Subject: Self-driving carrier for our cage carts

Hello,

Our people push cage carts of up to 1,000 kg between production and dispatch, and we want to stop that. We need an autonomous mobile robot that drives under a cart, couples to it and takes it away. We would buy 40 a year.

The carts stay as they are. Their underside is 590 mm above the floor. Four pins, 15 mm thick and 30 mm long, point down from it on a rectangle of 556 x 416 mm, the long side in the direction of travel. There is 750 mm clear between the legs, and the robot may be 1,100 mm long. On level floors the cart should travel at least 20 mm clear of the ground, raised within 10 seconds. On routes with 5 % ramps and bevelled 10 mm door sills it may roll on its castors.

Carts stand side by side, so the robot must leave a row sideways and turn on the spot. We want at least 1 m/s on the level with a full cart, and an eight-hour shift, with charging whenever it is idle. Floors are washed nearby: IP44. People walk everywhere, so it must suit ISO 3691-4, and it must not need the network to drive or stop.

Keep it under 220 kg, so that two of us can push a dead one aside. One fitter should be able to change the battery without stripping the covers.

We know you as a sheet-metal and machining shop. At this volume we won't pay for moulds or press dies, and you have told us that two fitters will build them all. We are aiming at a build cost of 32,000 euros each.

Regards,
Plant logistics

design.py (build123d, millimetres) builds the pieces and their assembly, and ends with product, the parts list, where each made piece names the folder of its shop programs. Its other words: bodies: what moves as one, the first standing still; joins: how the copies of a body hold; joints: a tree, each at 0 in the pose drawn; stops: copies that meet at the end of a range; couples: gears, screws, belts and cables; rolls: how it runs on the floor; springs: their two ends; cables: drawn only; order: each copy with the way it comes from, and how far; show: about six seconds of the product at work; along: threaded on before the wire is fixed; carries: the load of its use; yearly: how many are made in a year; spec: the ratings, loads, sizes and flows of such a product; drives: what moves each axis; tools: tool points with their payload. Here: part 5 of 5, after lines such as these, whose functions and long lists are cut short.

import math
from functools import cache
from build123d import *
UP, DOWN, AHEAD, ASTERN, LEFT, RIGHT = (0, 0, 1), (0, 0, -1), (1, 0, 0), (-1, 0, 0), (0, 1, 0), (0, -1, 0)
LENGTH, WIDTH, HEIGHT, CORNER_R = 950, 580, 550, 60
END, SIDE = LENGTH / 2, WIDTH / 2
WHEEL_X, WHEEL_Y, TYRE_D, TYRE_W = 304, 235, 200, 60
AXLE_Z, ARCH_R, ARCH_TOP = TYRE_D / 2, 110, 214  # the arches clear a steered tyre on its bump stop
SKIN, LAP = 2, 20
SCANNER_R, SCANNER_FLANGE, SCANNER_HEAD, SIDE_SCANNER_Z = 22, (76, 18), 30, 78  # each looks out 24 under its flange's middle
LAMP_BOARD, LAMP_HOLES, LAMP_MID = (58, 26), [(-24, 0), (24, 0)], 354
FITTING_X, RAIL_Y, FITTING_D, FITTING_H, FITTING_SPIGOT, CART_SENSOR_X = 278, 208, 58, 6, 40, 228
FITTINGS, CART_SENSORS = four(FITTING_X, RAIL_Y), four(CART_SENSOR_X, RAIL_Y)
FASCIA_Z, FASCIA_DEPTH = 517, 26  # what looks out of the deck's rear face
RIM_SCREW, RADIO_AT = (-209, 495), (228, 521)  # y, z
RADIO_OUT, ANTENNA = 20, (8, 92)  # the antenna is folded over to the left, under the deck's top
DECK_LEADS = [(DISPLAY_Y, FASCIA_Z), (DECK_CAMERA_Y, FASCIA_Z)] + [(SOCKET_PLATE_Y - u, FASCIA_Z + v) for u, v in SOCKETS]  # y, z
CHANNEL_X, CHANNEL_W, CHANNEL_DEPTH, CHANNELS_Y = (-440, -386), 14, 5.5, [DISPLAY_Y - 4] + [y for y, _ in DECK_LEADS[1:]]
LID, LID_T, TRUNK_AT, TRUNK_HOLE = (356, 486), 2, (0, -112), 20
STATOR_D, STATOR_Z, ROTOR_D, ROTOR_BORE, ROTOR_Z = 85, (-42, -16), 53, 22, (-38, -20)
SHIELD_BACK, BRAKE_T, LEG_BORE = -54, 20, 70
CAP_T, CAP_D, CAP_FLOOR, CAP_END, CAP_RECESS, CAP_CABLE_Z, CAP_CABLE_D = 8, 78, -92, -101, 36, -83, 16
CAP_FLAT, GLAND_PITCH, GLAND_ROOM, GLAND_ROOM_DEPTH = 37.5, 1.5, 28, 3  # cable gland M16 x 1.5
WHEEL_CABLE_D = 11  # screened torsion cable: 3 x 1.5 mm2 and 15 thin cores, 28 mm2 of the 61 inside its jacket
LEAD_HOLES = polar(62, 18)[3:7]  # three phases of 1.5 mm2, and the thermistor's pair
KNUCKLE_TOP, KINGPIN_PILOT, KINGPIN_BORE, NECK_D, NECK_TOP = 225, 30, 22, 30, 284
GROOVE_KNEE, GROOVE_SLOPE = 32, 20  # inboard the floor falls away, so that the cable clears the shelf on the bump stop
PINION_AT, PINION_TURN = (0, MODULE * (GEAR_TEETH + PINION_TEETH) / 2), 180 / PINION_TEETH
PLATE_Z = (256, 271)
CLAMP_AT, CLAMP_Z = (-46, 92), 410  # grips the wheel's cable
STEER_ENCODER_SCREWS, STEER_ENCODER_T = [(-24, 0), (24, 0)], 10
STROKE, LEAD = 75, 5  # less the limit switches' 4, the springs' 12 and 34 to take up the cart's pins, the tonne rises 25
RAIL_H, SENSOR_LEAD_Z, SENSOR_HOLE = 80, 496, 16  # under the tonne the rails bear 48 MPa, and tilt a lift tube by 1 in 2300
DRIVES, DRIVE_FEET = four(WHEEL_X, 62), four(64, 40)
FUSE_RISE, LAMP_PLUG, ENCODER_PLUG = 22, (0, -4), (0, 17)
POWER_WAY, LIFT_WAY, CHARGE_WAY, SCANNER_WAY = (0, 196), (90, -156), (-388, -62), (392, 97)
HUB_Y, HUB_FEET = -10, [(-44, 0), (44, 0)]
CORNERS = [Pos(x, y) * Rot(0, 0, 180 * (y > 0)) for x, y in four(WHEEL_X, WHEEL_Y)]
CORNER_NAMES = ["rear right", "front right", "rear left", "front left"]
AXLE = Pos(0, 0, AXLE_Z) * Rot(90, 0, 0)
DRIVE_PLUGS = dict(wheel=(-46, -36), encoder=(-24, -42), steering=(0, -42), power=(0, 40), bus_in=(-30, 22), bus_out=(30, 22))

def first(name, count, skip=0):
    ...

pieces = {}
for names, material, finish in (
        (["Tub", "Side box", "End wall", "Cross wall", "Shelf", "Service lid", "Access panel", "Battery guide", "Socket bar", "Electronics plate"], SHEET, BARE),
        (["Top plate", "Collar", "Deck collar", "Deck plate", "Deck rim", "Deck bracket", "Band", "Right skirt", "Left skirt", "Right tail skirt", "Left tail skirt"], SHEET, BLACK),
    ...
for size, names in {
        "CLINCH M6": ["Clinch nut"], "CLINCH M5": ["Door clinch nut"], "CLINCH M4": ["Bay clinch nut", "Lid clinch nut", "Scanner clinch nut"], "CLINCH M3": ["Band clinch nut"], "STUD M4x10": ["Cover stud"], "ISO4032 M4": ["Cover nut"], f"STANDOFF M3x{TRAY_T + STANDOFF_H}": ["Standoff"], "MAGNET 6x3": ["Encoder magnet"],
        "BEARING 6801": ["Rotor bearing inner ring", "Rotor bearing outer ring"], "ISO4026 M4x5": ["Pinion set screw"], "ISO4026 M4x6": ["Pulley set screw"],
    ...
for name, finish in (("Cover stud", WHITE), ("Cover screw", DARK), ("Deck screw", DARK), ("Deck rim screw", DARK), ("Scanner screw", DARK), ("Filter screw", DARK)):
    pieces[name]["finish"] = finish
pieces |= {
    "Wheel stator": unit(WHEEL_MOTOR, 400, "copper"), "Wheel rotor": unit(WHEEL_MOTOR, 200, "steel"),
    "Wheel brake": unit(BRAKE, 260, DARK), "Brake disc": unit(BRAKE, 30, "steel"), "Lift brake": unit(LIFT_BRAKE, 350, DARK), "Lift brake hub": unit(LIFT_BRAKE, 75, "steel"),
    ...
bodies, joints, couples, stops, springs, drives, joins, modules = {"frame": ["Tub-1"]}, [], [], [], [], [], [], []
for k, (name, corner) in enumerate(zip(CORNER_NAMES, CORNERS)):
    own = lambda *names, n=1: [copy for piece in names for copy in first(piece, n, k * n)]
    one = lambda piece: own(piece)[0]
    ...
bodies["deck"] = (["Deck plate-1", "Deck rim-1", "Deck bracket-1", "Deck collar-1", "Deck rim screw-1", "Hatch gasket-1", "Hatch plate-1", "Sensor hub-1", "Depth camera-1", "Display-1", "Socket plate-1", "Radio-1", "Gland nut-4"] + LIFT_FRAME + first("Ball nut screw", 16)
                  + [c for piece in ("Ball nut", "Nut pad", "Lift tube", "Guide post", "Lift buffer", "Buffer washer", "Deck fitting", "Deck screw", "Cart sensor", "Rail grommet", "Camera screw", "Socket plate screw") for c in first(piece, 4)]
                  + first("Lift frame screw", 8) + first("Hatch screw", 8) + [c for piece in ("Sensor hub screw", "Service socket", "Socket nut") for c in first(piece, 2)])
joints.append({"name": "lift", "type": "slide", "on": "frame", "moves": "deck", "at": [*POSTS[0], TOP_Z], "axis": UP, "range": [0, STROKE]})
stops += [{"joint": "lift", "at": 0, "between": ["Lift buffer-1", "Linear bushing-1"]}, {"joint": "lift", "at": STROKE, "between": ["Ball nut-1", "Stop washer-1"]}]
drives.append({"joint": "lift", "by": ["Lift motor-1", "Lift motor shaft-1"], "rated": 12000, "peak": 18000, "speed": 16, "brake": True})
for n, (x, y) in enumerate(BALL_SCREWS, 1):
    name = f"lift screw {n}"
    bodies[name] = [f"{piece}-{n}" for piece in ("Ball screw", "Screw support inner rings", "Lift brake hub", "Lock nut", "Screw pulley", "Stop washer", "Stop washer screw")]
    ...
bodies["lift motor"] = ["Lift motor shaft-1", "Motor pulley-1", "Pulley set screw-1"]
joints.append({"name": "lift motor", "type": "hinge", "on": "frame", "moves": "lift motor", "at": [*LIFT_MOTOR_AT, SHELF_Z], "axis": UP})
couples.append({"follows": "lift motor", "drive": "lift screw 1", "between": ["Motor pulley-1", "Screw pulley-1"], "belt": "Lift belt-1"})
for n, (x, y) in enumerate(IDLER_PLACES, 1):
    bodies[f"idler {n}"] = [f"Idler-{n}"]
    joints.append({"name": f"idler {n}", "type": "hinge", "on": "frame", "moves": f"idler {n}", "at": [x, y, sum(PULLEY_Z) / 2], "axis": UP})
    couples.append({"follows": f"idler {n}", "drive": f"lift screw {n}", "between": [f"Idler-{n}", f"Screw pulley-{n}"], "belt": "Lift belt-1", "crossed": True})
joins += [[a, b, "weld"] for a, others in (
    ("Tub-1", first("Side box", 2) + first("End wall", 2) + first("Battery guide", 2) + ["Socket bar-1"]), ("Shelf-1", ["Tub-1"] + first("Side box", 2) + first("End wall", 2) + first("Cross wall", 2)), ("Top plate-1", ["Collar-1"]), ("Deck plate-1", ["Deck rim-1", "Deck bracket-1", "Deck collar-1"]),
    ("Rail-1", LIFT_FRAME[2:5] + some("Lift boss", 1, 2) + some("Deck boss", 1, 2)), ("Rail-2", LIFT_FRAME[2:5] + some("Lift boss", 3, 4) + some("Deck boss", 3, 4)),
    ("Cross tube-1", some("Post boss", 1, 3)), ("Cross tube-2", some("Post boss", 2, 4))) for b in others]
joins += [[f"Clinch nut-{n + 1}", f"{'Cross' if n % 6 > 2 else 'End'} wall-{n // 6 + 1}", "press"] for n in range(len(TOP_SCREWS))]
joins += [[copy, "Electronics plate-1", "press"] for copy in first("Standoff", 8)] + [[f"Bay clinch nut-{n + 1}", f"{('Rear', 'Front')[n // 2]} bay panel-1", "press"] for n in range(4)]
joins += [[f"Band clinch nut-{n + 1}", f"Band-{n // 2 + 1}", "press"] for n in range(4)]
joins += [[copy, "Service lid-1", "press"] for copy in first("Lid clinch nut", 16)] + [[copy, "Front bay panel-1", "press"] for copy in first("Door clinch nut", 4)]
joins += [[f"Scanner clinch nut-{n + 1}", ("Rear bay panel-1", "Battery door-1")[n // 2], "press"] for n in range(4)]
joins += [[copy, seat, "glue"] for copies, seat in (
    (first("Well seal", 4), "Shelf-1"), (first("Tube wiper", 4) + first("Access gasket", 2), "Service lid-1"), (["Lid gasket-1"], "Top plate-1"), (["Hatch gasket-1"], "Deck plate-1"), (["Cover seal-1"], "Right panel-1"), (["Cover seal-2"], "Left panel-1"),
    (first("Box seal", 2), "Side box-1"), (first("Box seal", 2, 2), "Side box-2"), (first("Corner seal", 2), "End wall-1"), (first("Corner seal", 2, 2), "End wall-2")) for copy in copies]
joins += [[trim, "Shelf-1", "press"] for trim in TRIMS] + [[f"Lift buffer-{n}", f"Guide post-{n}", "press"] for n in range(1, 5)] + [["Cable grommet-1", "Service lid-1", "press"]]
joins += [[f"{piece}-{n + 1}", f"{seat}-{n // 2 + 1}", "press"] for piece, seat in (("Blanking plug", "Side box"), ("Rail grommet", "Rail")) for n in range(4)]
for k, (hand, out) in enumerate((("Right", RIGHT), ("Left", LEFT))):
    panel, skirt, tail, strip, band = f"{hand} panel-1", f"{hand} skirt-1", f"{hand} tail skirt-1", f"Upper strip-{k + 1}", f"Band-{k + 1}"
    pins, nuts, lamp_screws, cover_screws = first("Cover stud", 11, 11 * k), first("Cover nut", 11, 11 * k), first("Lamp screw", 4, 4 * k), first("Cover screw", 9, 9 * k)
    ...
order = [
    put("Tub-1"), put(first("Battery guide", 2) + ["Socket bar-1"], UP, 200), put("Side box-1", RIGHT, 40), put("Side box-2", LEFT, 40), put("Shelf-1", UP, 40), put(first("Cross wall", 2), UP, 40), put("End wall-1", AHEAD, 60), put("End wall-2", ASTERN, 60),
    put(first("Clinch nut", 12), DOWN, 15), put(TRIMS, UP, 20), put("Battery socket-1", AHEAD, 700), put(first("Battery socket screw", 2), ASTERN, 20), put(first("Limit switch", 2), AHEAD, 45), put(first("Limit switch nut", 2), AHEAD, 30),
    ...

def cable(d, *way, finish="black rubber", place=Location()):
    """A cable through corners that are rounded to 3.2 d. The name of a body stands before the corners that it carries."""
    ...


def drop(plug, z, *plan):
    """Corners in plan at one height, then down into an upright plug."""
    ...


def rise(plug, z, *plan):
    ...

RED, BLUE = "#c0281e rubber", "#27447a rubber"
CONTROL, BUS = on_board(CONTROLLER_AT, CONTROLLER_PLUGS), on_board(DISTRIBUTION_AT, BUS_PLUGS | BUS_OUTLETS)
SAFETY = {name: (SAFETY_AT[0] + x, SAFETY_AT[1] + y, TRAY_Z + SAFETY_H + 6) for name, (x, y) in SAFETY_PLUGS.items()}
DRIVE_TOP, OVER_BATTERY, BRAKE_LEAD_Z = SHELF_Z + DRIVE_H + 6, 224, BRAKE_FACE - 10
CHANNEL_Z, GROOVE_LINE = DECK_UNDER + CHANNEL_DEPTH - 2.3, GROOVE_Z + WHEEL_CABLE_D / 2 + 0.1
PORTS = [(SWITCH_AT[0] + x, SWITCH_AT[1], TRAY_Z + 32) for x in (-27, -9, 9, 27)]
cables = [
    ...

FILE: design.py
    cable(5, *[(x, y, SIDE_SCANNER_Z) for x, y in ((0, SKIN - SIDE), (0, -264), (50, -264), (50, LIFT_WAY[1]))], (50, LIFT_WAY[1], 200), (72, LIFT_WAY[1], 224),
          *drop(SAFETY["right scanner"], 366, (72, LIFT_WAY[1]), (80, -128))),
    cable(5, *[(x, y, SIDE_SCANNER_Z) for x, y in ((0, SIDE - SKIN), (0, 262), (-50, 212))], *drop(SAFETY["left scanner"], 420, (-50, 212))),
    # the deck: its trunk rises through the lid, and lies over it in a free loop that gives the stroke
    cable(8, *rise(PORTS[2], 415), (*TRUNK_AT, 415), (*TRUNK_AT, 488), "deck", (-80, -165, 488), (-150, -110, 492), (-80, -60, 492), (0, -85, 500), (0, HUB_Y - 38, 500), finish=BLUE),
    *[cable(4, "deck", (x, y, HEIGHT - 40), (x, y, SENSOR_LEAD_Z), (x, y - math.copysign(45, y), SENSOR_LEAD_Z), (math.copysign(45, x), 20 if y > 0 else -32, 503), (math.copysign(14, x), 20 if y > 0 else -32, 503)) for x, y in CART_SENSORS],
    *[cable(4, "deck", *start, (-428, y, CHANNEL_Z), (-398, y, CHANNEL_Z), (-385, y, 520), (-350, lane, 503), (-250, lane, 503), (-70, port, 503), (-14, port, 503)) for start, y, lane, port in zip(
        [[(depth - END, y, z), (-439, y, z)] for (y, z), depth in zip(DECK_LEADS, (FASCIA_DEPTH, FASCIA_DEPTH, 20.5, 20.5))] + [[(22 - END, *RADIO_AT), (-438, *RADIO_AT), (-438, 152, RADIO_AT[1])]],
        (CHANNELS_Y[0] - 3, *CHANNELS_Y[1:], CHANNELS_Y[0] + 3), (120, 10, -108, -122, 128), (9, 0, -10, -20, 14.5))]]
for name, corner, (x, y), lane in zip(CORNER_NAMES, CORNERS, DRIVES, ([(-200, -50), (-135, 46)], [(200, -50), (120, -22), (-15, -22)], [(-200, 50)], [(200, 50), (135, 98)])):
    local = {plug: (u, WHEEL_Y - abs(y) + v, DRIVE_TOP) for plug, (u, v) in DRIVE_PLUGS.items()}
    lamp = lambda *spots: [(math.copysign(a, x), math.copysign(b, y), LAMP_MID + LAMP_PLUG[1]) for a, b in spots]
    carrier, knuckle = f"{name} carrier", f"{name} knuckle"
    cables += [
        # The wheel's cable is tied into the knuckle's groove. From there through the greased grommet to the clamp 300 are free to twist, for which it is rated
        # (360 degrees a metre); the level run before the clamp bends with the suspension's travel, and so do the two other cables.
        cable(WHEEL_CABLE_D, knuckle, (0, -CAP_CABLE_Z, AXLE_Z + CAP_FLAT - 5), (0, -CAP_CABLE_Z, GROOVE_LINE - (-CAP_CABLE_Z - GROOVE_KNEE - 5) * math.tan(math.radians(GROOVE_SLOPE))),
              (0, GROOVE_KNEE + 5, GROOVE_LINE), (0, -5, GROOVE_LINE), (0, -5, 259), (0, 0, NECK_TOP - 7), carrier, (0, 0, CLAMP_Z),
              "frame", *drop(local["wheel"], CLAMP_Z, (CLAMP_AT[0], 45)), finish="#d9731a rubber", place=corner),
        *[cable(2.6, knuckle, (*hole, STATOR_Z[0]), (*hole, CAP_CABLE_Z + 10), (hole[0] / 3, 31, CAP_CABLE_Z), place=corner * AXLE) for hole in LEAD_HOLES],
        cable(2, knuckle, (6, CAP_FLAT - 4.5, CAP_CABLE_Z - 3), (15, 17, CAP_CABLE_Z - 3), (15, 17, SHIELD_BACK - BRAKE_T), place=corner * AXLE),
        cable(3, knuckle, (ENCODER_PLUG[0], ENCODER_PLUG[1] + 3, CAP_FLOOR + 4), (0, CAP_FLAT - 4.5, CAP_FLOOR + 4), place=corner * AXLE),
        cable(6, carrier, (0, PINION_AT[1] + 32, 378), (0, 120, 378), (48, 126, 345), "frame", *drop(local["steering"], 312), place=corner),
        cable(4, carrier, *rise((-17, 17, PLATE_Z[1] + STEER_ENCODER_T), 302, (-42, 40)), "frame", *drop(local["encoder"], 310, (-42, 105)), place=corner),
        cable(3, *lamp((435.1, 250.1), (415, 230), (410, 35), (345, 30)), *drop(CONTROL[f"{name} lamp"], LAMP_MID + LAMP_PLUG[1] - 4 * (y < 0), *lane))]

steer = lambda *angles: {f"{name} steering": angle for name, angle in zip(CORNER_NAMES, angles)}
SPIN = round(math.degrees(math.atan2(WHEEL_X, WHEEL_Y)))  # each wheel square to its line from the robot's middle
product = {
    "name": "Four-wheel-steered plant carrier robot", "yearly": 40, "pieces": pieces, "bodies": bodies, "joins": joins, "joints": joints, "stops": stops, "couples": couples, "springs": springs,
    "drives": drives, "cables": cables, "order": order,
    "tools": [{"on": "Deck plate-1", "at": [0, 0, HEIGHT], "payload_kg": 1000}],
    "rolls": {"along": AHEAD, "wheels": [[f"{name} wheel", f"Tyre-{k + 1}"] for k, name in enumerate(CORNER_NAMES)]},
    "carries": [{"on": first("Deck fitting", 4), "newtons": 10000}, {"on": first("Deck fitting", 4), "newtons": 1200, "way": ASTERN}],
    # The tonne is lifted, or drawn on its cart. Up 5 % that takes 1280 N, 1.15 times the rated pull, for the length of a ramp; the deck then bears 200 kg of it, for grip.
    # The lift holds that force by its motor's current, and so follows the cart over sills and ramps; the pull goes through the sockets' bores, and needs no force.
    "spec": {"size": [LENGTH + RADIO_OUT, WIDTH - 2 * SKIN + 4 * SCANNER_R, HEIGHT + FITTING_H],  # over radio, side scanners and fittings
             "grams": 170000, "volts": 48, "ip": 44, "run_hours": 8},
    "show": [{"move": {"roll": 500}, "seconds": 1.5}, {"move": steer(90, 90, 90, 90), "seconds": 1}, {"move": steer(-SPIN, SPIN, SPIN, -SPIN), "seconds": 1}, {"move": steer(0, 0, 0, 0), "seconds": 0.7},
             {"move": {"lift": STROKE}, "seconds": 1.5}, {"move": {"roll": 0}, "seconds": 1.5}, {"move": {"lift": 0}, "seconds": 1}],
}
